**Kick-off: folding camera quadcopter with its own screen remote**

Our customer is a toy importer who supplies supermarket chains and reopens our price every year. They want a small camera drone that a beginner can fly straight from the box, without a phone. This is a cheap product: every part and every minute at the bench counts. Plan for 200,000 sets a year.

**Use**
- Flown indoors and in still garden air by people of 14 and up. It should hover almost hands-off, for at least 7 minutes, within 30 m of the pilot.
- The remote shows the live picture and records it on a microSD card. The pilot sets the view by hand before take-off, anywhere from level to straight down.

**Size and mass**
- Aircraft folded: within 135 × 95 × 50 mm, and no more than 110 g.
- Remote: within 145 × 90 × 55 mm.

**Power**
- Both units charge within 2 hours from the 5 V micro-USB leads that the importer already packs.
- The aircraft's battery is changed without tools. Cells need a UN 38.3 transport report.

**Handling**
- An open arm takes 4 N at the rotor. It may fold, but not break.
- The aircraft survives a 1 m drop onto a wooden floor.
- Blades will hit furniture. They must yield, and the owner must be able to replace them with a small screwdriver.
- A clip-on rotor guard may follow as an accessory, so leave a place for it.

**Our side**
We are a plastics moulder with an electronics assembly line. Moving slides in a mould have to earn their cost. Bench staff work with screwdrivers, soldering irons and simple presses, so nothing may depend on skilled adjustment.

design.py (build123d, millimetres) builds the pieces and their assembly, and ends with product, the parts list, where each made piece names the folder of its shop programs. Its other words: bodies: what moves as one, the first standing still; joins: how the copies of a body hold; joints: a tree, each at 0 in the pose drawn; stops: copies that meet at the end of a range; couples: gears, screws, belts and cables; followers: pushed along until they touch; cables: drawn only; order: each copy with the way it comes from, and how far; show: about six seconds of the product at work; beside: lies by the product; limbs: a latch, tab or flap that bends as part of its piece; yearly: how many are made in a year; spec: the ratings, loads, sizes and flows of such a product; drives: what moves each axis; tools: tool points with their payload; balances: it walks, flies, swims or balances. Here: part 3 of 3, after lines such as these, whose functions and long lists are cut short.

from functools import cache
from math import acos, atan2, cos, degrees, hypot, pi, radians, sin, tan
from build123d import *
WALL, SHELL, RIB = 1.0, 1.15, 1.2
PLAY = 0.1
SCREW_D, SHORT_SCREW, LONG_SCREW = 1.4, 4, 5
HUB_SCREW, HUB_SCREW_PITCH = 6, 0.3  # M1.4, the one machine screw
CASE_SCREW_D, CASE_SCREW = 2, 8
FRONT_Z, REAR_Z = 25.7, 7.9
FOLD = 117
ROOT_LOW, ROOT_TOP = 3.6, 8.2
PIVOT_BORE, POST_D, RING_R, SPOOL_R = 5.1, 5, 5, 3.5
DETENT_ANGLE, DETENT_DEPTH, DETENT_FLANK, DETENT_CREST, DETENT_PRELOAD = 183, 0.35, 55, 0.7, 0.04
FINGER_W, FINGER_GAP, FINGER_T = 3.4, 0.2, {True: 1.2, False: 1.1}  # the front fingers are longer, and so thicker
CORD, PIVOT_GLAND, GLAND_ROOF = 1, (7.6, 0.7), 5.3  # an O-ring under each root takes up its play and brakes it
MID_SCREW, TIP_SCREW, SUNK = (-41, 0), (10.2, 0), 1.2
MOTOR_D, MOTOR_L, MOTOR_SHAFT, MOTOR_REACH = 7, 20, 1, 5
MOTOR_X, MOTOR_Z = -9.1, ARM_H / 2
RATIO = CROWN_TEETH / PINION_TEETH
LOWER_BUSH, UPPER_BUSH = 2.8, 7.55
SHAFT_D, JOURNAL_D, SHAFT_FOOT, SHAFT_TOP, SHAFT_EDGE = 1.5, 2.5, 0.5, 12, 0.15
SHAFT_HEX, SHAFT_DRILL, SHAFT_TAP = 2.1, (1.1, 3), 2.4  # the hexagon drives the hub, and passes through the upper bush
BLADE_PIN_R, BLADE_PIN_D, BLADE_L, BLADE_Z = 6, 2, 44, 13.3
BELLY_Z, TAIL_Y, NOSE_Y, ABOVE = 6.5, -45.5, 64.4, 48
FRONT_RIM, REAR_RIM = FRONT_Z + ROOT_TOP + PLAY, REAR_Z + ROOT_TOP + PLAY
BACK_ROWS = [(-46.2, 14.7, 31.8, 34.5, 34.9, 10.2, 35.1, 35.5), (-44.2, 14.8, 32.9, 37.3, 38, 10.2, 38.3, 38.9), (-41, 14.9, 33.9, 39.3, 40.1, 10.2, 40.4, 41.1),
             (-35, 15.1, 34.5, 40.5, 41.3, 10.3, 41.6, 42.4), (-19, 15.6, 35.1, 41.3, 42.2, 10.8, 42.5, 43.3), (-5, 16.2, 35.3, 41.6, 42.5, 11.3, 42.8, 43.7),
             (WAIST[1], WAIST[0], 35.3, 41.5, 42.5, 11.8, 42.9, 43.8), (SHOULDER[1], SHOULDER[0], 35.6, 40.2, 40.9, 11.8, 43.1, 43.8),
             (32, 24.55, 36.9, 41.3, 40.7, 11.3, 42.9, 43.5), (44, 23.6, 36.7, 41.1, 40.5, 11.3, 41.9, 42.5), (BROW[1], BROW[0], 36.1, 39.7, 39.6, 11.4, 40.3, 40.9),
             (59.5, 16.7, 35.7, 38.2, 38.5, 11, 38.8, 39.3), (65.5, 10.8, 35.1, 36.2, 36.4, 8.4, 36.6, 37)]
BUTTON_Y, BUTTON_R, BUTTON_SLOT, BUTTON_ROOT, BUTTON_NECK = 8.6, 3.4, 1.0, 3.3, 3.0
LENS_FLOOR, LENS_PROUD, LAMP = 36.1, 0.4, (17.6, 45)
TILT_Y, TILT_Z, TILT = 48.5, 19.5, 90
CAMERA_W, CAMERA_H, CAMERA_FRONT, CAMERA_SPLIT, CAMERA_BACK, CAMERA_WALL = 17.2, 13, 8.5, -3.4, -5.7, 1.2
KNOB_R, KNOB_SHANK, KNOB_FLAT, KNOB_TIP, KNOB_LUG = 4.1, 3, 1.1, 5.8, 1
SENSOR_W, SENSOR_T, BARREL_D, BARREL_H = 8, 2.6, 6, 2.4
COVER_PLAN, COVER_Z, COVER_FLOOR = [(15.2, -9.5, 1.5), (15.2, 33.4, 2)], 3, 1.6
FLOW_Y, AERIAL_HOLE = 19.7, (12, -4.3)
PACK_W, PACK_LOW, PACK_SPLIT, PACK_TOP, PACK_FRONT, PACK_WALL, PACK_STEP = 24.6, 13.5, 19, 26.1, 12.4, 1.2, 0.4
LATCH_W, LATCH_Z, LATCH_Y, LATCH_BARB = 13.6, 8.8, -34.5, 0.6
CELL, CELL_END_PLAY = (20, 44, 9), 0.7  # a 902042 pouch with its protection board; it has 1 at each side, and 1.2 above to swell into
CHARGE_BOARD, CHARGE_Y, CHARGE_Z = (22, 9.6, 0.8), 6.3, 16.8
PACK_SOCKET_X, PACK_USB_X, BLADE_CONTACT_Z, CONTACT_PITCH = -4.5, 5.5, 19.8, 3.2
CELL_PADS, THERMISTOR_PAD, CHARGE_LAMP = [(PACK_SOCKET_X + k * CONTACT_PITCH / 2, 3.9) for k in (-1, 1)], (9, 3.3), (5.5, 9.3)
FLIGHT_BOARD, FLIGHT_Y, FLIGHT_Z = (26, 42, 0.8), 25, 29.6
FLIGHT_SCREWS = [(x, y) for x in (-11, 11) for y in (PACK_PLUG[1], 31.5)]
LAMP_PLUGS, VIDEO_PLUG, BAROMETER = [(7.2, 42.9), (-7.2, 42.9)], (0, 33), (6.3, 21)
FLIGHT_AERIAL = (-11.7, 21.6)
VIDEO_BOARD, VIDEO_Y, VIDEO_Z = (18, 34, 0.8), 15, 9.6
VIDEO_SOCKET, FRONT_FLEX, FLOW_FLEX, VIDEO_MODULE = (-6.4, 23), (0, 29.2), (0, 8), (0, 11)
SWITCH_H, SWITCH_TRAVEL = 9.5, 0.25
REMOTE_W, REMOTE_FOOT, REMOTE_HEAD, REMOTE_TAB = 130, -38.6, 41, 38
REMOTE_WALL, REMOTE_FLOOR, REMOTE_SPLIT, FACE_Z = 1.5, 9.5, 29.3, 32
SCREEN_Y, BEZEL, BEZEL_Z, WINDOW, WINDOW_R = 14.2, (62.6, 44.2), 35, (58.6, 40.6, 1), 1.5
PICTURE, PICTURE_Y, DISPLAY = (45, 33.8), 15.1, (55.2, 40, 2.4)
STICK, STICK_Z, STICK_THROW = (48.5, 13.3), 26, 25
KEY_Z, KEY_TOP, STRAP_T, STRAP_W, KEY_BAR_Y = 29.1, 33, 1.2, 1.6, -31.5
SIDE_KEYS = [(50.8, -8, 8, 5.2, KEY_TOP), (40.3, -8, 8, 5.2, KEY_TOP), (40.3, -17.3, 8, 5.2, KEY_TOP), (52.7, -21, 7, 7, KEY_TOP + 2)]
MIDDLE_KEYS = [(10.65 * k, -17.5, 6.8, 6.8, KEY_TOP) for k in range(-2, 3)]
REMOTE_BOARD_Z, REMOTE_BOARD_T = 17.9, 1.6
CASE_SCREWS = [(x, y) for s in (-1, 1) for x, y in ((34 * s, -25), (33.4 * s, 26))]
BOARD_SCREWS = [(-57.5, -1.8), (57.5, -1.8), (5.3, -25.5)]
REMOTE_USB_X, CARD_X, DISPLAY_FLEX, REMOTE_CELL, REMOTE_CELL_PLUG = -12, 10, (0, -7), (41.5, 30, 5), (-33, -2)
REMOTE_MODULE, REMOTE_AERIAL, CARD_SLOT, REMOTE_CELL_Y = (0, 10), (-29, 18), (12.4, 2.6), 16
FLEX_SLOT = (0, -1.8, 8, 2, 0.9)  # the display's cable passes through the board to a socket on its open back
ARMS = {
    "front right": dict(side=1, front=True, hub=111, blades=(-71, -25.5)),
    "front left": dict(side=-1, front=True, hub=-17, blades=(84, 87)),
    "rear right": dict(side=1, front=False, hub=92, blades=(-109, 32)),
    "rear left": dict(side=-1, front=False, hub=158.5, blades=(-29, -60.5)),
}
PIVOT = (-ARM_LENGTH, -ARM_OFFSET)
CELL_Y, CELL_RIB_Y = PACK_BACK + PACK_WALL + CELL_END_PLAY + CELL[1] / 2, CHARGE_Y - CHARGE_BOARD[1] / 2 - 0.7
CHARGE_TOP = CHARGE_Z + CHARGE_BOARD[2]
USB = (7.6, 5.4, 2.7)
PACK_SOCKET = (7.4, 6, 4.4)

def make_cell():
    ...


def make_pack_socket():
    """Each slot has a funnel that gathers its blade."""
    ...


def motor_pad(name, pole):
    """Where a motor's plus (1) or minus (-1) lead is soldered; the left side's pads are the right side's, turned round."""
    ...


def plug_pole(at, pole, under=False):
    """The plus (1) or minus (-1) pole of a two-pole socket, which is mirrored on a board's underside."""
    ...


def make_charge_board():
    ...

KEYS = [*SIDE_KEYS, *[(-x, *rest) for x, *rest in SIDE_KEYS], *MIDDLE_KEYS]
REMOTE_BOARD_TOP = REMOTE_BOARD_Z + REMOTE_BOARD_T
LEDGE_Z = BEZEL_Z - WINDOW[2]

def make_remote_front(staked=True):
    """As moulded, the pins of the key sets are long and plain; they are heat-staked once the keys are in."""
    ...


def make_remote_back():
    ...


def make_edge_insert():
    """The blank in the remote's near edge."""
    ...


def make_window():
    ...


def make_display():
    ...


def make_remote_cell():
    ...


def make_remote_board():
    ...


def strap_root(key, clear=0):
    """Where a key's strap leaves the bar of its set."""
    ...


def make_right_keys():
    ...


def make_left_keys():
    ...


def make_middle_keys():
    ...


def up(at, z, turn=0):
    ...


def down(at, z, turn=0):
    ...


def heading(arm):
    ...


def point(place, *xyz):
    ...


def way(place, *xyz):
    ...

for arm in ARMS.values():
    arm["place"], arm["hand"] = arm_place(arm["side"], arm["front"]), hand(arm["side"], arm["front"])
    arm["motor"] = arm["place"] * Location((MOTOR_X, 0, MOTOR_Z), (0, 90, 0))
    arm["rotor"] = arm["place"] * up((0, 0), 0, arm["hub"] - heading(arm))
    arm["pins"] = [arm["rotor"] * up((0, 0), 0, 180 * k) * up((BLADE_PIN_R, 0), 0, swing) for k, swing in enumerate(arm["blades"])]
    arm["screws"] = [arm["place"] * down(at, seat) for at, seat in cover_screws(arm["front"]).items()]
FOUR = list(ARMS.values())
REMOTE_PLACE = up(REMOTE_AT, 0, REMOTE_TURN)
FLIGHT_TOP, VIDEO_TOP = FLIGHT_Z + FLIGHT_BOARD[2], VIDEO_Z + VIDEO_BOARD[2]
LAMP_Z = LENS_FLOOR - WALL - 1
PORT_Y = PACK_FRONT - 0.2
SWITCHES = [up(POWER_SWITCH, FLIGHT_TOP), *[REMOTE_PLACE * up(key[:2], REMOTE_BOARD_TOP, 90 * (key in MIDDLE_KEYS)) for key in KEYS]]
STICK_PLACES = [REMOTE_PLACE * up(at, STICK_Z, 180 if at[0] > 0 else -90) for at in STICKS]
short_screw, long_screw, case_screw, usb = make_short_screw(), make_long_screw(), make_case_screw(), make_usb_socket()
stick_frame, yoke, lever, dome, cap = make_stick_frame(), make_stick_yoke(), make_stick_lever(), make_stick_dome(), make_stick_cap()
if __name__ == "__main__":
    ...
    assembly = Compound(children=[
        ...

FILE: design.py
        up((0, CELL_Y), PACK_LOW + PACK_WALL) * make_cell(),  # Cell-1
        up((0, 0), CHARGE_Z) * make_charge_board(),  # Charge board-1
        up((PACK_SOCKET_X, PORT_Y - PACK_SOCKET[1] / 2), CHARGE_TOP) * make_pack_socket(),  # Battery socket-1
        up((PACK_USB_X, PORT_Y - USB[1] / 2), CHARGE_TOP) * usb,  # USB socket-1
        REMOTE_PLACE * up((REMOTE_USB_X, REMOTE_HEAD - 1.9 - USB[1] / 2), REMOTE_BOARD_TOP) * usb,  # USB socket-2
        REMOTE_PLACE * make_remote_back(),  # Remote back-1
        REMOTE_PLACE * make_remote_front(),  # Remote front-1
        REMOTE_PLACE * make_edge_insert(),  # Edge insert-1
        REMOTE_PLACE * up((0, SCREEN_Y), LEDGE_Z) * make_window(),  # Window-1
        REMOTE_PLACE * up((0, SCREEN_Y), LEDGE_Z - WALL - DISPLAY[2]) * make_display(),  # Display-1
        REMOTE_PLACE * make_right_keys(),  # Right keys-1
        REMOTE_PLACE * make_left_keys(),  # Left keys-1
        REMOTE_PLACE * make_middle_keys(),  # Middle keys-1
        REMOTE_PLACE * up((0, 0), REMOTE_BOARD_Z) * make_remote_board(),  # Remote board-1
        REMOTE_PLACE * up((0, REMOTE_CELL_Y), REMOTE_FLOOR + REMOTE_WALL) * make_remote_cell(),  # Remote cell-1
        *[place * stick_frame for place in STICK_PLACES],  # Stick frame
        *[place * yoke for place in STICK_PLACES],  # Stick yoke
        *[place * lever for place in STICK_PLACES],  # Stick lever
        *[place * dome for place in STICK_PLACES],  # Stick dome
        *[place * cap for place in STICK_PLACES],  # Stick cap
        *[REMOTE_PLACE * down(at, REMOTE_BOARD_Z - 1.4) * case_screw for at in CASE_SCREWS],  # Case screw
        *[REMOTE_PLACE * down(at, REMOTE_BOARD_Z) * case_screw for at in BOARD_SCREWS],  # Remote board screw
    ])


# ---------------------------------------------------------------- the product

BLACK, GLOSS = "#1b1c1f plastic", "#0d0d0f plastic"
UP, DOWN, AHEAD, ASTERN = [0, 0, 1], [0, 0, -1], [0, 1, 0], [0, -1, 0]
MOTOR = "coreless motor 7 x 20, knurled shaft 1, 3.7 V, 65000 rpm, 0.4 ohm"
SWITCH = "tactile switch 6 x 6 x 9.5, surface mount, 1.6 N"
THUMB_STICK = "thumb joystick 13 mm, 4 mm lever, four solder legs, two 10k potentiometers, spring centred"
# A rotor takes 2.3 mN m at 8300 rpm in the hover. At full throttle on a 3.7 V cell, after 0.09 ohm in each motor's leads, switch and shunt, 0.06 ohm
# in the battery and 0.007 ohm in the main transistor, it takes 3.4 mN m at 10100 rpm and 1.9 A, and the four lift 147 g; at 3.5 V they lift 135 g.
MOTOR_RATED, MOTOR_PEAK, MOTOR_RPM, MESH = 0.0007, 0.00117, 38600, 0.9  # N m at 1.3 A and at the controller's limit of 2.2 A; speed at full throttle
SWING_AHEAD, SWING_BEHIND = 117, 101  # a blade meets the hub this far toward its leading and its trailing edge
STOW = {True: (90, 8), False: (90, 5)}  # front, rear: the stowed hub's angle to its arm, and the blades' lean away from the body
KEY_PLAY = KEY_Z - REMOTE_BOARD_TOP - SWITCH_H


def copies(name, count, first=1):
    return [f"{name}-{k}" for k in range(first, first + count)]


def made(name, material="ABS", finish=BLACK):
    return {name: {"folder": name.lower().replace(" ", "_"), "material": material, "finish": finish}}


def bought(name, what, material, finish, grams):
    return {name: {"bought": what, "material": material, "finish": finish, "grams": grams}}


def put(names, towards=None, travel=20):
    return {"put": [names] if isinstance(names, str) else names, **({"from": towards, "travel": travel} if towards else {})}


def group(name, *steps):
    return {"group": name, "steps": list(steps)}


def wire(d, finish, *through):
    return {"d": d, "finish": finish, "through": [list(t) for t in through]}


def signed(angle):
    return round((angle + 180) % 360 - 180, 1)


pieces = {}
for name in ("Lower shell", "Upper shell", "Belly cover", *[f"{arm.capitalize()} {part}" for part in ("arm", "cover") for arm in ARMS], "Hub", "Hub plate",
             "Camera shell", "Camera lid", "Camera knob", "Battery tray", "Battery lid", "Battery cap", "Remote back", "Remote front", "Edge insert", "Stick dome", "Stick cap"):
    pieces |= made(name)
pieces["Remote front"]["set"] = pieces["Battery lid"]["set"] = True
for name in ("Right keys", "Left keys", "Middle keys"):
    pieces |= made(name, finish=GLOSS)
for name in ("Right lens", "Left lens"):
    pieces |= made(name, "PC", "#0a0e18 clear")
for name in ("Blade CCW", "Blade CW"):
    pieces |= made(name, "PP")
pieces |= made("Pinion", "PA6", "white plastic") | made("Crown gear", "acetal (POM)", "white plastic")
for name in ("Flight board", "Video board", "Charge board", "Remote board"):
    pieces |= made(name, "FR4", "#1d6b3a plastic")
pieces |= made("Rotor shaft", "stainless steel 304", "steel") | made("Window", "PC", "#22232a clear") | made("Label", "PET", "white plastic") | made("Barometer pad", "foam", "black foam")
pieces |= {name: {"bought": f"TAPPING {SCREW_D}x{SHORT_SCREW}", "finish": "nickel"} for name in ("Arm screw", "Nose screw", "Board screw")}
pieces |= {name: {"bought": f"TAPPING {CASE_SCREW_D}x{CASE_SCREW}", "finish": "nickel"} for name in ("Case screw", "Remote board screw")}
pieces |= {"Pivot screw": {"bought": f"TAPPING {SCREW_D}x{LONG_SCREW}", "finish": "nickel"}, "Friction ring": {"bought": f"ORING {KNOB_SHANK}x{CORD}"},
           "Pivot ring": {"bought": f"ORING {POST_D}x{CORD}"}}

for entry in (("Motor can", MOTOR, "steel, nickel plated", "nickel", 3.2), ("Motor shaft", MOTOR, "stainless steel", "steel", 0.13),
              ("Bush", "flanged sintered bush 1.5 x 3 x 1.6, flange 3.8 x 0.4", "sintered bronze", "bronze", 0.07),
              ("Upper bush", "flanged sintered bush 2.5 x 4 x 1.6, flange 4.8 x 0.4", "sintered bronze", "bronze", 0.1),
              ("Hub screw", f"pan head machine screw M{SCREW_D}x{HUB_SCREW}, cross recess, with locking patch", "steel, nickel plated", "nickel", 0.1),
              ("Lamp", "LED 3 mm white, 3 V 20 mA, short legs", "epoxy", "clear", 0.12),
              ("Camera module", "camera module 8 x 8, OV2640 with JPEG on an 8-bit bus, lens, regulators and 50 mm flat cable, 3.3 V 0.15 W", "plastic and glass", GLOSS, 0.4),
              ("Flow camera", "camera module 8 x 8, 160 x 120 grey on a serial bus, lens and 35 mm flat cable, 3.3 V 0.06 W", "plastic and glass", GLOSS, 0.4),
              ("Barometer", "barometric pressure sensor BMP280, 3 V", "steel and laminate", "steel", 0.02),
              ("Main transistor", "P-channel MOSFET 3.3 x 3.3 x 1, 20 V, 15 A, 7 milliohm at 2.5 V on its gate", "epoxy", "black plastic", 0.03),
              ("Cell", "lithium polymer pouch cell 902042, 3.7 V, 600 mAh, 25C, with protection and 10k thermistor, three leads", "foil pouch, lithium polymer", "silver foil", 17),
              ("Remote cell", "lithium polymer pouch cell 503040, 3.7 V, 600 mAh, with protection and series PTC thermistor", "foil pouch, lithium polymer", "silver foil", 12),
              ("Battery plug", "battery blade connector, plug, 2 poles, 10 A", "pa6 and brass", "black plastic", 0.5),
              ("Battery socket", "battery blade connector, socket with lead-in, 2 poles, 10 A", "pa6 and brass", "black plastic", 0.4),
              ("USB socket", "micro-USB B socket, 5 V 1.8 A", "steel", "steel", 0.25),
              ("Two-pole plug", "keyed plug and socket, 1.25 pitch, 2 poles, 1 A", "pa6", "white plastic", 0.08),
              ("Four-pole plug", "keyed plug and socket, 1.25 pitch, 4 poles, 1 A", "pa6", "white plastic", 0.13),
              ("Flex socket", "flat cable socket, 0.5 pitch, 10 poles", "lcp", "beige plastic", 0.06),
              ("Camera socket", "flat cable socket, 0.5 pitch, 18 poles", "lcp", "beige plastic", 0.1),
              ("Switch body", SWITCH, "pa6", "black plastic", 0.25), ("Switch button", SWITCH, "pom", "grey plastic", 0.09),
              ("Stick frame", THUMB_STICK, "steel and pom", "steel", 2.5), ("Stick yoke", THUMB_STICK, "pom", "white plastic", 0.15), ("Stick lever", THUMB_STICK, "pom", "white plastic", 0.13),
              ("Display", "TFT display 2.2 inch, 320 x 240, 3.3 V 0.2 W, with flat cable", "glass", "#34323a plastic", 9)):
    pieces |= bought(*entry)
HUB_THREAD = {"d": SCREW_D, "pitch": HUB_SCREW_PITCH}
pieces["Hub screw"]["threads"] = [{"male": True, **HUB_THREAD, "from": [0, 0, 0], "to": [0, 0, -HUB_SCREW]}]
pieces["Rotor shaft"]["threads"] = [{"male": False, **HUB_THREAD, "from": [0, 0, SHAFT_TOP], "to": [0, 0, SHAFT_TOP - SHAFT_TAP]}]

bodies, joints, joins, stops, couples, drives, cables, order, limbs, followers = {"frame": []}, [], [], [], [], [], [], [], [], []
stowed, straight, folded = {}, {}, {}

# Supply rails of the aircraft
#   VBAT 3.7 V, 4 A in the hover and 9.5 A peak: cell, 10 A fuse on the charge board, battery socket and plug, flight board.
#     Main transistor: it joins VBAT to the plus pads of all four motors. A pull-up holds it off until the controller pulls its gate down through a small transistor,
#       which it does only for a flight. Before each start it pulses one motor with the main transistor off; current in the shunt then bars the start.
#     Each motor: a 28 AWG pair, soldered to its marked pads (red or white to the main transistor), and a CSD16301Q2 (5 A, 20 A in pulses) with a 2 A flyback diode,
#       a gate pull-down and a 10 milliohm shunt. The controller reads each shunt in every pulse and holds the mean current to 2.2 A;
#       a jammed rotor then draws pulses of 7.5 A (4.1 A rms), and 50 ms of these stop all four motors.
#     Each nose lamp (15 mA): a two-pole plug, switched by the controller.
#     Video board (0.45 A): the four-pole harness, which also carries the flow data.
#   3.0 V, 60 mA: regulator on the flight board, for controller, radio, inertial sensor and barometer.
#   3.3 V, 0.35 A: regulator behind a 4 V boost converter on the video board, which hold down to 2.5 V of VBAT, for its radio module and, by flat cables, both cameras.
#   5 V, 0.45 A: USB socket of the battery, for its charger, which reads the cell's thermistor by a third lead.
#   The power button wakes the controller; a long key press on the remote makes it drop all four gates and turn the main transistor off, as does every other stop.
# Supply rails of the remote
#   3.7 V, 0.4 A from its cell by a two-pole plug and a 1 A resettable fuse; 3.3 V for controller, radios, sticks, keys and, by flat cable, the display.
for n, (name, arm) in enumerate(ARMS.items(), 1):
    place, s, side = arm["place"], arm["hand"], arm["side"]
    k = 1 if arm["front"] else 2
    beam, cover = f"{name.capitalize()} arm-1", f"{name.capitalize()} cover-1"
    blades = copies(f"Blade {'CCW' if s > 0 else 'CW'}", 2, 2 * k - 1)
    screws = copies("Arm screw", len(arm["screws"]), 1 + sum(len(a["screws"]) for a in FOUR[:n - 1]))
    can, spindle, small, large, axle, centre, plate, lock = (f"{piece}-{n}" for piece in ("Motor can", "Motor shaft", "Pinion", "Crown gear", "Rotor shaft", "Hub", "Hub plate", "Hub screw"))
    top_bush, low_bush = f"Upper bush-{n}", f"Bush-{n}"
    fold, rotor, motor, hinges = f"{name} fold", f"{name} rotor", f"{name} motor", [f"{name} blade {b}" for b in (1, 2)]
    bodies |= {f"{name} arm": [beam, cover, can, top_bush, low_bush, *screws], motor: [spindle, small], rotor: [large, axle, centre, plate, lock], hinges[0]: blades[:1], hinges[1]: blades[1:]}
    joins += [[top_bush, beam, "press"], [low_bush, cover, "press"], [small, spindle, "press"], [large, axle, "press"], [can, beam, "press"]]

    across, lean = STOW[arm["front"]]
    stowed[rotor] = signed(heading(arm) + s * across - arm["hub"])
    for b, hinge in enumerate(hinges):
        straight[hinge] = -arm["blades"][b]
        stowed[hinge] = round(signed(180 - s * lean - s * across - 180 * b) - arm["blades"][b], 1)
    folded[fold] = -s * FOLD
    joints += [{"name": fold, "type": "hinge", "on": "frame", "moves": f"{name} arm", "at": point(place, PIVOT[0], s * PIVOT[1], ROOT_TOP - 2), "axis": UP,
                "range": sorted([0, folded[fold]]), "holds_by": [f"Pivot ring-{n}", cover], "lifted": True},
               {"name": rotor, "type": "hinge", "on": f"{name} arm", "moves": rotor, "at": point(place, 0, 0, UPPER_BUSH), "axis": UP},
               {"name": motor, "type": "hinge", "on": f"{name} arm", "moves": motor, "at": point(place, MOTOR_X, 0, MOTOR_Z), "axis": way(place, 1, 0, 0)}]
    for b, hinge in enumerate(hinges):
        joints.append({"name": hinge, "type": "hinge", "on": rotor, "moves": hinge, "at": point(arm["pins"][b], 0, 0, BLADE_Z), "axis": UP,
                       "range": sorted(end - arm["blades"][b] for end in (s * SWING_AHEAD, -s * SWING_BEHIND)), "after": {hinges[1 - b]: straight[hinges[1 - b]]}})
    shell, root = ("Upper shell-1", FRONT_RIM + 5.5) if arm["front"] else ("Lower shell-1", BELLY_Z + WALL + 0.1)
    finger = place * up((PIVOT[0], s * PIVOT[1]), 0, s * DETENT_ANGLE)
    thick, (low, high) = FINGER_T[arm["front"]], ((FRONT_Z + ROOT_LOW - PLAY, root) if arm["front"] else (root, REAR_RIM))
    xs, ys, _ = zip(*[point(finger, RING_R + FINGER_GAP + r, w * (FINGER_W / 2 + 0.09), 0) for r in (-0.09, thick + 0.09) for w in (-1, 1)])
    limbs.append({"name": f"{name} detent", "of": shell, "box": [[min(xs), min(ys), low], [max(xs), max(ys), high]], "at": [*point(finger, RING_R + FINGER_GAP + thick / 2, 0, 0)[:2], root],
                  "axis": way(finger, 0, -1 if arm["front"] else 1, 0), "range": [0, 2.7 if arm["front"] else 3]})
    followers.append({"joint": f"{name} detent", "between": [f"{name} detent", cover if arm["front"] else beam], "toward": -1})
    stops += [{"joint": fold, "at": end, "between": [beam, "Lower shell-1"]} for end in (0, folded[fold])]
    couples.append({"follows": motor, "drive": rotor, "ratio": RATIO, "between": [small, large]})
    drives.append({"joint": rotor, "by": [can, spindle], "rated": round(MOTOR_RATED * RATIO * MESH, 4), "peak": round(MOTOR_PEAK * RATIO * MESH, 4), "speed": round(MOTOR_RPM / RATIO * 6, -2)})

    # With the crown above the pinion, a rotor turns as its motor does, seen from the shaft: white and black leads mark the anticlockwise motors.
    for lead, colour in zip((1, -1), ("white", "black") if s > 0 else ("red", "blue")):
        z, (pad_x, pad_y), stack = (GLAND_ROOF + ROOT_TOP - WALL) / 2 + 0.4 * lead, motor_pad(name, lead), 0.4 * lead
        inside = [((MOTOR_X - MOTOR_L, 1, MOTOR_Z + 0.9 * lead), (-1, 0, 0)), ((MID_SCREW[0], 2.8, MOTOR_Z + 0.5 + stack), (-1, 0, 0.05)), ((-51, 2.8, z), (-1, 0, 0)), ((-61.5, 2.8, z), (-1, 0, 0)),
                  ((PIVOT[0] + 0.6, PIVOT[1] + 4.3, z), (-1, -0.3, 0))]
        if arm["front"]:  # each run has a bow of 9 mm or more, of which folding takes 8
            run = [((14.6, 26, FRONT_Z + z), (-1, -0.6, 0.1)), ((7, 27, 35 + stack), (-0.3, 1, 0.1)), ((pad_x * side, pad_y - 3, 34 + stack * side), (0.1, 1, 0))]
        else:  # the bow lies in the tail flare, and the run behind the fence
            run = [((15, -34.2, REAR_Z + z), (-0.5, 1, 0.2)), ((14.3, -31.5, 17.6 + stack), (0.1, 1, 0.6)), ((17.9, -27.5, 18.6 + stack), (1, 0.2, 0)), ((20, -25.3, 18.6 + stack), (0, 1, 0)),
                   ((18.5, -23.2, 18.6 + stack), (-1, 0.5, 0)), ((14.2, -16, 18.6 + stack), (0, 1, 0)), ((14.6, 1, 19.5 + stack), (0, 1, 0.3)), ((14.4, 5 - stack, 26), (0, 0.1, 1)),
                   ((13.2, pad_y - 0.3, 33.6), (-1, 0.2, 0.3))]
        cables.append(wire(0.7, f"{colour} pvc", *[(f"{name} arm", point(place, x, s * y, z), way(place, u, s * v, w)) for (x, y, z), (u, v, w) in inside],
                           *[("frame", [side * x, y, z], [side * u, v, w]) for (x, y, z), (u, v, w) in run], ("frame", [pad_x, pad_y, FLIGHT_TOP], DOWN)))

    order += [group(f"{name} shaft", put(axle), put(large, DOWN, 10)), group(f"{name} drive", put([can, spindle]), put(small, way(place, 1, 0, 0), 8)),
              group(f"{name} underside", put(cover), put(low_bush, UP, 5)),
              group(f"{name} unit", put(beam), put(top_bush, DOWN, 12), put(f"@{name} shaft", DOWN, 15), put(f"@{name} drive", DOWN, 12), put(f"@{name} underside", DOWN, 12),
                    put(screws, DOWN, 8), put(centre, UP, 6), put(blades, UP, 6), put(plate, UP, 5), put(lock, UP, 8))]

# The rear arms fold first, with their blades stowed; the front legs then pass behind them.
for joint in joints:
    if joint["name"] in folded:
        ahead = joint["name"].startswith("front")
        joint["after"] = {k: v for k, v in stowed.items() if ahead or k.startswith("rear")} | {k: v for k, v in folded.items() if ahead and k.startswith("rear")}

# Camera, battery and battery latch
bodies["camera"] = ["Camera shell-1", "Camera lid-1", "Camera module-1", *copies("Camera knob", 2), *copies("Friction ring", 2)]
bodies["battery"] = ["Battery tray-1", "Battery lid-1", "Battery cap-1", "Label-1", "Cell-1", "Charge board-1", "Battery socket-1", "USB socket-1"]
LATCH_LIFT = 4.5
joints += [{"name": "camera tilt", "type": "hinge", "on": "frame", "moves": "camera", "at": [0, TILT_Y, TILT_Z], "axis": [-1, 0, 0], "range": [0, TILT], "holds_by": ["Friction ring-1", "Lower shell-1"]},
           {"name": "battery", "type": "slide", "on": "frame", "moves": "battery", "at": [0, TAIL_Y, PACK_SPLIT], "axis": ASTERN, "range": [0, 62], "comes_out": True, "after": {"battery latch": LATCH_LIFT}}]
stops += [{"joint": "camera tilt", "at": end, "between": ["Camera knob-1", "Lower shell-1"]} for end in (0, TILT)]
limbs += [{"name": "battery latch", "of": "Battery cap-1", "box": [[-LATCH_W / 2, TAIL_Y, BELLY_Z], [LATCH_W / 2, LATCH_Y + 3, LATCH_Z + 2]], "at": [0, TAIL_Y, LATCH_Z + 0.7], "axis": [1, 0, 0], "range": [0, LATCH_LIFT]}]
ON_FLIGHT_TOP = ["Switch body-1", "Barometer-1", "Main transistor-1", "Two-pole plug-1", "Two-pole plug-2"]
joins += [["Belly cover-1", "Lower shell-1", "snap"], ["Right lens-1", "Upper shell-1", "glue"], ["Left lens-1", "Upper shell-1", "glue"], ["Lamp-1", "Upper shell-1", "glue"], ["Lamp-2", "Upper shell-1", "glue"],
          ["Camera lid-1", "Camera shell-1", "glue"], ["Camera module-1", "Camera shell-1", "glue"], ["Flow camera-1", "Belly cover-1", "glue"],
          ["Camera knob-1", "Camera shell-1", "press"], ["Camera knob-2", "Camera shell-1", "press"], ["Video board-1", "Belly cover-1", "glue"], ["Barometer pad-1", "Upper shell-1", "glue"],
          *[[part, "Flight board-1", "solder"] for part in (*ON_FLIGHT_TOP, "Battery plug-1", "Four-pole plug-1")],
          *[[part, "Video board-1", "solder"] for part in ("Four-pole plug-2", "Camera socket-1", "Flex socket-1")],
          ["Battery lid-1", "Battery tray-1", "weld"], ["Battery cap-1", "Battery tray-1", "glue"], ["Battery cap-1", "Battery lid-1", "glue"], ["Label-1", "Battery cap-1", "glue"], ["Cell-1", "Battery tray-1", "glue"],
          ["Battery socket-1", "Charge board-1", "solder"], ["USB socket-1", "Charge board-1", "solder"]]
# The lamps' leads are 45 long, so that they are plugged in with the upper shell held beside the body.
for side, plug in zip((1, -1), LAMP_PLUGS):
    for lead, colour in ((1, "red"), (-1, "black")):
        (x, y), stack = plug_pole(plug, lead), 0.3 * lead
        bow = [((LAMP[0] + 1.25 * lead, LAMP[1], LAMP_Z - 2), ASTERN), ((14.6, 38, 33.4 + stack), (-0.4, -1, 0.3)), ((13, 30, 37 + stack), (0, -1, 0.3)), ((9.2, 25.6, 38.8 + stack), (-1, 0, 0.1)),
               ((5.6, 30, 39.6 + stack), AHEAD)]
        cables.append(wire(0.5, f"{colour} pvc", *[("frame", [side * a, b, c], [side * u, v, w]) for (a, b, c), (u, v, w) in bow],
                           ("frame", [x, y - 3, FLIGHT_TOP + 8.4], [0, 1, -0.2]), ("frame", [x, y, FLIGHT_TOP + 5.2], DOWN)))
cables += [wire(1.2, "grey pvc", ("frame", [*VIDEO_PLUG, FLIGHT_Z - 5.2], DOWN), ("frame", [4, 31, 20.9], [1, -0.7, 0]), ("frame", [11.5, 25.5, 22], [0.2, -1, 0.2]), ("frame", [7, 20, 24.5], [-1, 0, 0.15]),
                ("frame", [-2, 21, 25], [-1, 0.2, -0.1]), ("frame", [*VIDEO_SOCKET, 20], DOWN), ("frame", [*VIDEO_SOCKET, VIDEO_TOP + 5.2], DOWN)),
           wire(0.3, "amber film", ("camera", [0, TILT_Y + CAMERA_FRONT - CAMERA_WALL - SENSOR_T, TILT_Z], ASTERN), ("camera", [0, TILT_Y + CAMERA_BACK, TILT_Z], ASTERN),
                ("frame", [0, 37.4, TILT_Z - 0.5], ASTERN), ("frame", [0.5, 23, 18.5], ASTERN), ("frame", [0.5, 20.6, 16.2], DOWN), ("frame", [0.5, 23, 14], AHEAD), ("frame", [0, 31.5, 14], AHEAD),
                ("frame", [0, 33, 12.5], DOWN), ("frame", [FRONT_FLEX[0], FRONT_FLEX[1] + 1.7, VIDEO_TOP + 0.6], ASTERN)),
           wire(0.3, "amber film", ("frame", [0, FLOW_Y - SENSOR_W / 2, COVER_Z + COVER_FLOOR + SENSOR_T - 0.3], ASTERN), ("frame", [0, 10, 5.1], ASTERN), ("frame", [0, 2, 5.1], ASTERN), ("frame", [0, 1, 6.1], UP),
                ("frame", [0, 2, 7.1], AHEAD), ("frame", [0, 11.5, 7.1], AHEAD), ("frame", [0, 12.5, 8.05], UP), ("frame", [0, FLOW_FLEX[1] + 1.7, VIDEO_Z - 0.6], ASTERN)),
           wire(0.7, "white pvc", ("frame", [VIDEO_MODULE[0] - 5.5, VIDEO_MODULE[1] - 5.5, VIDEO_TOP + 2.2], [-0.3, -1, 0]), ("frame", [-8, -3.4, VIDEO_TOP + 1.4], [-1, -0.7, -0.3]), ("frame", [-AERIAL_HOLE[0], AERIAL_HOLE[1], BELLY_Z + 0.8], DOWN),
                ("frame", [-AERIAL_HOLE[0], AERIAL_HOLE[1], COVER_Z + 0.3], DOWN), ("frame", [-11, -7, 0.7], [0.4, -1, 0]), ("frame", [-6.5, -18.5, 0.7], [0.4, -1, 0])),
           wire(0.6, "grey pvc", ("frame", [*FLIGHT_AERIAL, FLIGHT_TOP], UP), ("frame", [-6, 27, FLIGHT_TOP + 7.5], [0.6, 1, 0.1]), ("frame", [0, 47, FLIGHT_TOP + 7.5], AHEAD))]
cables += [wire(1, f"{colour} pvc", ("battery", [x, CELL_Y + CELL[1] / 2, 21.4], AHEAD), ("battery", [x, y, CHARGE_TOP], DOWN)) for (x, y), colour in zip(CELL_PADS, ("red", "black"))]
cables.append(wire(0.5, "yellow pvc", ("battery", [THERMISTOR_PAD[0] - 0.8, CELL_Y + CELL[1] / 2, 19.4], AHEAD), ("battery", [*THERMISTOR_PAD, CHARGE_TOP], DOWN)))

# Remote
KEY_SWITCHES, KEY_BUTTONS = copies("Switch body", len(KEYS), 2), copies("Switch button", len(KEYS), 2)
KEY_SETS = ["Right keys-1"] * len(SIDE_KEYS) + ["Left keys-1"] * len(SIDE_KEYS) + ["Middle keys-1"] * len(MIDDLE_KEYS)
for n, place in enumerate(SWITCHES, 1):
    bodies[f"switch {n}"] = [f"Switch button-{n}"]
    joints.append({"name": f"switch {n}", "type": "slide", "on": "frame", "moves": f"switch {n}", "at": point(place, 0, 0, SWITCH_H), "axis": DOWN, "range": [0, SWITCH_TRAVEL]})
limbs.append({"name": "power button", "of": "Upper shell-1", "box": [[-BUTTON_R, BUTTON_ROOT, FLIGHT_TOP + SWITCH_H - 1], [BUTTON_R, BUTTON_Y + BUTTON_R, ABOVE]],
              "at": [0, BUTTON_ROOT, BACK_ROWS[6][-1]], "axis": [-1, 0, 0], "range": [0, 2]})
followers.append({"joint": "switch 1", "between": ["Switch button-1", "power button"], "toward": -1})
for n, (key, keys) in enumerate(zip(KEYS, KEY_SETS), 1):
    x, y, w, h, top = key
    root_x, root_y = strap_root((abs(x), y), 0.1)
    root_x *= 1 if x >= 0 else -1
    reach = hypot(x - root_x, y - root_y)
    xs, ys = (x - w / 2 - 0.1, x + w / 2 + 0.1, root_x), (y - h / 2 - 0.1, y + h / 2 + 0.1, root_y)
    # The range is the nominal stroke; a strap bends 0.3 further either way, which takes up the switch's height tolerance
    limbs.append({"name": f"key {n}", "of": keys, "box": [[min(xs), min(ys), KEY_Z - 1], [max(xs), max(ys), top + 1]], "at": point(REMOTE_PLACE, root_x, root_y, KEY_Z + STRAP_T / 2),
                  "axis": way(REMOTE_PLACE, (root_y - y) / reach, (x - root_x) / reach, 0), "range": [0, round(degrees((KEY_PLAY + SWITCH_TRAVEL) / (reach + 1.75)), 1)]})
    followers.append({"joint": f"switch {n + 1}", "between": [f"Switch button-{n + 1}", f"key {n}"], "toward": -1})
for n, (name, axes, place) in enumerate(zip(("right stick", "left stick"), (("pitch", "roll"), ("yaw", "throttle")), STICK_PLACES), 1):
    bodies |= {f"{name} yoke": [f"Stick yoke-{n}"], name: [f"Stick lever-{n}", f"Stick dome-{n}", f"Stick cap-{n}"]}
    joints += [{"name": f"{name} {axis}", "type": "hinge", "on": on, "moves": moves, "at": point(place, 0, 0, 0), "axis": way(place, *along), "range": [-STICK_THROW, STICK_THROW],
                "holds_by": "hand"}  # springs inside the bought unit centre it when the thumb lets go
               for axis, on, moves, along in zip(axes, ("frame", f"{name} yoke"), (f"{name} yoke", name), ((1, 0, 0), (0, 1, 0)))]
    joins += [[f"Stick dome-{n}", f"Stick lever-{n}", "press"], [f"Stick cap-{n}", f"Stick dome-{n}", "press"], [f"Stick frame-{n}", "Remote board-1", "solder"]]
joins += [[part, "Remote board-1", "solder"] for part in (*KEY_SWITCHES, "USB socket-2", "Flex socket-2", "Two-pole plug-3")]
joins += [["Window-1", "Remote front-1", "glue"], ["Display-1", "Remote front-1", "glue"], ["Remote cell-1", "Remote back-1", "glue"], *[["Remote front-1", keys, "stake"] for keys in dict.fromkeys(KEY_SETS)]]
on_remote = lambda at, to: ("frame", point(REMOTE_PLACE, *at), way(REMOTE_PLACE, *to))
cables += [wire(0.8, f"{colour} pvc", on_remote((-REMOTE_CELL[0] / 2, REMOTE_CELL_Y + 2 * lead, 14), (-1, 0, 0)), on_remote((-46 - 0.5 * lead, 8, 8), (0, -1, -0.2)), on_remote((-38, -2 - 0.5 * lead, 7.5), (1, 0, 0)),
                on_remote((*plug_pole(REMOTE_CELL_PLUG, lead, under=True), REMOTE_BOARD_Z - 5.2), UP)) for lead, colour in ((1, "red"), (-1, "black"))]
# The display's flat cable, which has a fold and is plugged in on the seated board's open back, and the aerials of control and video, whose far ends lie free
cables += [wire(0.3, "amber film", on_remote((0, -3, LEDGE_Z - WALL - DISPLAY[2]), DOWN), on_remote((0, 0, 28), AHEAD), on_remote((0, 9, 28), AHEAD), on_remote((0, 11, 26), DOWN), on_remote((0, 9, 24), ASTERN),
                on_remote((0, 1, 24), ASTERN), on_remote((*FLEX_SLOT[:2], REMOTE_BOARD_Z + 0.5), DOWN), on_remote((0, FLEX_SLOT[1] - 1.2, REMOTE_BOARD_Z - 0.6), ASTERN),
                on_remote((0, DISPLAY_FLEX[1] + 1.7, REMOTE_BOARD_Z - 0.6), ASTERN)),
           wire(0.6, "grey pvc", on_remote((*REMOTE_AERIAL, REMOTE_BOARD_TOP), UP), on_remote((-28, 27, 26), AHEAD), on_remote((-22, 36, 26), (1, 0, 0)), on_remote((-14, 36, 26), (1, 0, 0))),
           wire(0.7, "white pvc", on_remote((REMOTE_MODULE[0] + 5.5, REMOTE_MODULE[1] + 5.5, REMOTE_BOARD_TOP + 2.2), AHEAD), on_remote((12, 36, 26), (1, 0.2, 0)), on_remote((32, 36, 26), (1, 0, 0)))]
REMOTE_COPIES = [*[f"{name}-1" for name in ("Remote back", "Remote front", "Display", "Remote board", "Remote cell")], *dict.fromkeys(KEY_SETS), *KEY_SWITCHES, *KEY_BUTTONS,
                 *[copy for part in ("frame", "yoke", "lever", "dome", "cap") for copy in copies(f"Stick {part}", 2)],
                 *copies("Case screw", len(CASE_SCREWS)), *copies("Remote board screw", len(BOARD_SCREWS))]

order += [
    group("camera", put("Camera shell-1"), put("Camera module-1", ASTERN, 16), put("Camera lid-1", ASTERN, 6), put("Friction ring-1", [1, 0, 0], 4), put("Friction ring-2", [-1, 0, 0], 4)),
    group("video", put("Video board-1"), put(["Four-pole plug-2", "Camera socket-1"], UP, 8), put("Flex socket-1", DOWN, 8)),
    group("belly", put("Belly cover-1"), put("Flow camera-1", UP, 12), put("@video", UP, 12)),  # the flow camera's cable is plugged in before the board is laid down
    group("power switch", put(["Switch body-1", "Switch button-1"])),
    group("flight", put("Flight board-1"), put("@power switch", UP, 12), put(ON_FLIGHT_TOP[1:], UP, 8), put(["Battery plug-1", "Four-pole plug-1"], DOWN, 12)),
    group("top", put("Upper shell-1"), put(["Right lens-1", "Left lens-1"], UP, 10), put(copies("Lamp", 2), DOWN, 12), put("Barometer pad-1", DOWN, 22)),
    group("charger", put("Charge board-1"), put(["Battery socket-1", "USB socket-1"], UP, 8)),
    group("battery", put("Battery tray-1"), put("Cell-1", UP, 12), put("@charger", UP, 10), put("Battery lid-1", UP, 10), put("Battery cap-1", ASTERN, 15), put("Label-1", [0, -1, 1], 5)),
    group("remote board", put("Remote board-1"), *[put([body, button], UP, 12) for body, button in zip(KEY_SWITCHES, KEY_BUTTONS)],
          *[put([f"Stick frame-{n}", f"Stick yoke-{n}", f"Stick lever-{n}"], UP, 12) for n in (1, 2)], put("USB socket-2", UP, 8), put(["Two-pole plug-3", "Flex socket-2"], DOWN, 8), put(copies("Stick dome", 2), UP, 15)),
    group("remote back", put("Remote back-1"), put("Remote cell-1", UP, 25), put("Edge insert-1", UP, 16)),
    group("remote", put("Remote front-1"), put("Window-1", UP, 5), put("Display-1", DOWN, 16), put(list(dict.fromkeys(KEY_SETS)), DOWN, 18), put("@remote board", DOWN, 28),
          put(copies("Remote board screw", len(BOARD_SCREWS)), DOWN, 12), put("@remote back", DOWN, 22), put(copies("Case screw", len(CASE_SCREWS)), DOWN, 28), put(copies("Stick cap", 2), UP, 8)),
    put("Lower shell-1"), put("@camera", AHEAD, 25), put("Camera knob-1", [1, 0, 0], 14), put("Camera knob-2", [-1, 0, 0], 14),
    put("@flight", UP, 18), put(copies("Board screw", len(FLIGHT_SCREWS)), UP, 10), put("@belly", DOWN, 15),  # the flight board comes with the video harness plugged in
    put(copies("Pivot ring", 4), UP, 30), *[put(f"@{name} unit", UP, 35) for name in reversed(ARMS)],  # each arm's leads are soldered from above, and their ends secured with a dab of glue
    put("@top", UP, 32), put([*copies("Pivot screw", 4), *copies("Nose screw", 2)], DOWN, 16),
    put("@battery", ASTERN, 65), put("@remote", UP, 50),
]

spin = lambda turns: {f"{name} rotor": arm["hand"] * 360 * turns for name, arm in ARMS.items()}
product = {
    "name": "Folding camera quadcopter with screen remote",
    "yearly": 200000,
    "pieces": pieces,
    "bodies": bodies,
    "joins": joins,
    "joints": joints,
    "stops": stops,
    "couples": couples,
    "limbs": limbs,
    "followers": followers,
    "drives": drives,
    "tools": [{"on": "Camera shell-1", "at": [0, TILT_Y + CAMERA_FRONT, TILT_Z], "payload_kg": 0}],
    "balances": True,
    "beside": REMOTE_COPIES,
    "cables": cables,
    "order": order,
    "show": [{"move": stowed, "seconds": 0.5},
             {"move": {k: v for k, v in folded.items() if k.startswith("rear")}, "seconds": 0.6}, {"move": {k: v for k, v in folded.items() if k.startswith("front")}, "seconds": 0.6},
             {"move": {k: 0 for k in folded if k.startswith("front")}, "seconds": 0.6}, {"move": {k: 0 for k in folded if k.startswith("rear")}, "seconds": 0.6},
             {"move": straight, "seconds": 0.5}, {"light": True, "seconds": 0.3},
             {"move": spin(3) | {"left stick throttle": 20}, "seconds": 1.2, "steady": True},
             {"move": spin(9) | {"camera tilt": 80, "right stick pitch": 20}, "seconds": 1.6, "steady": True}],
    "spec": {"grams": 97, "volts": 3.7},
}
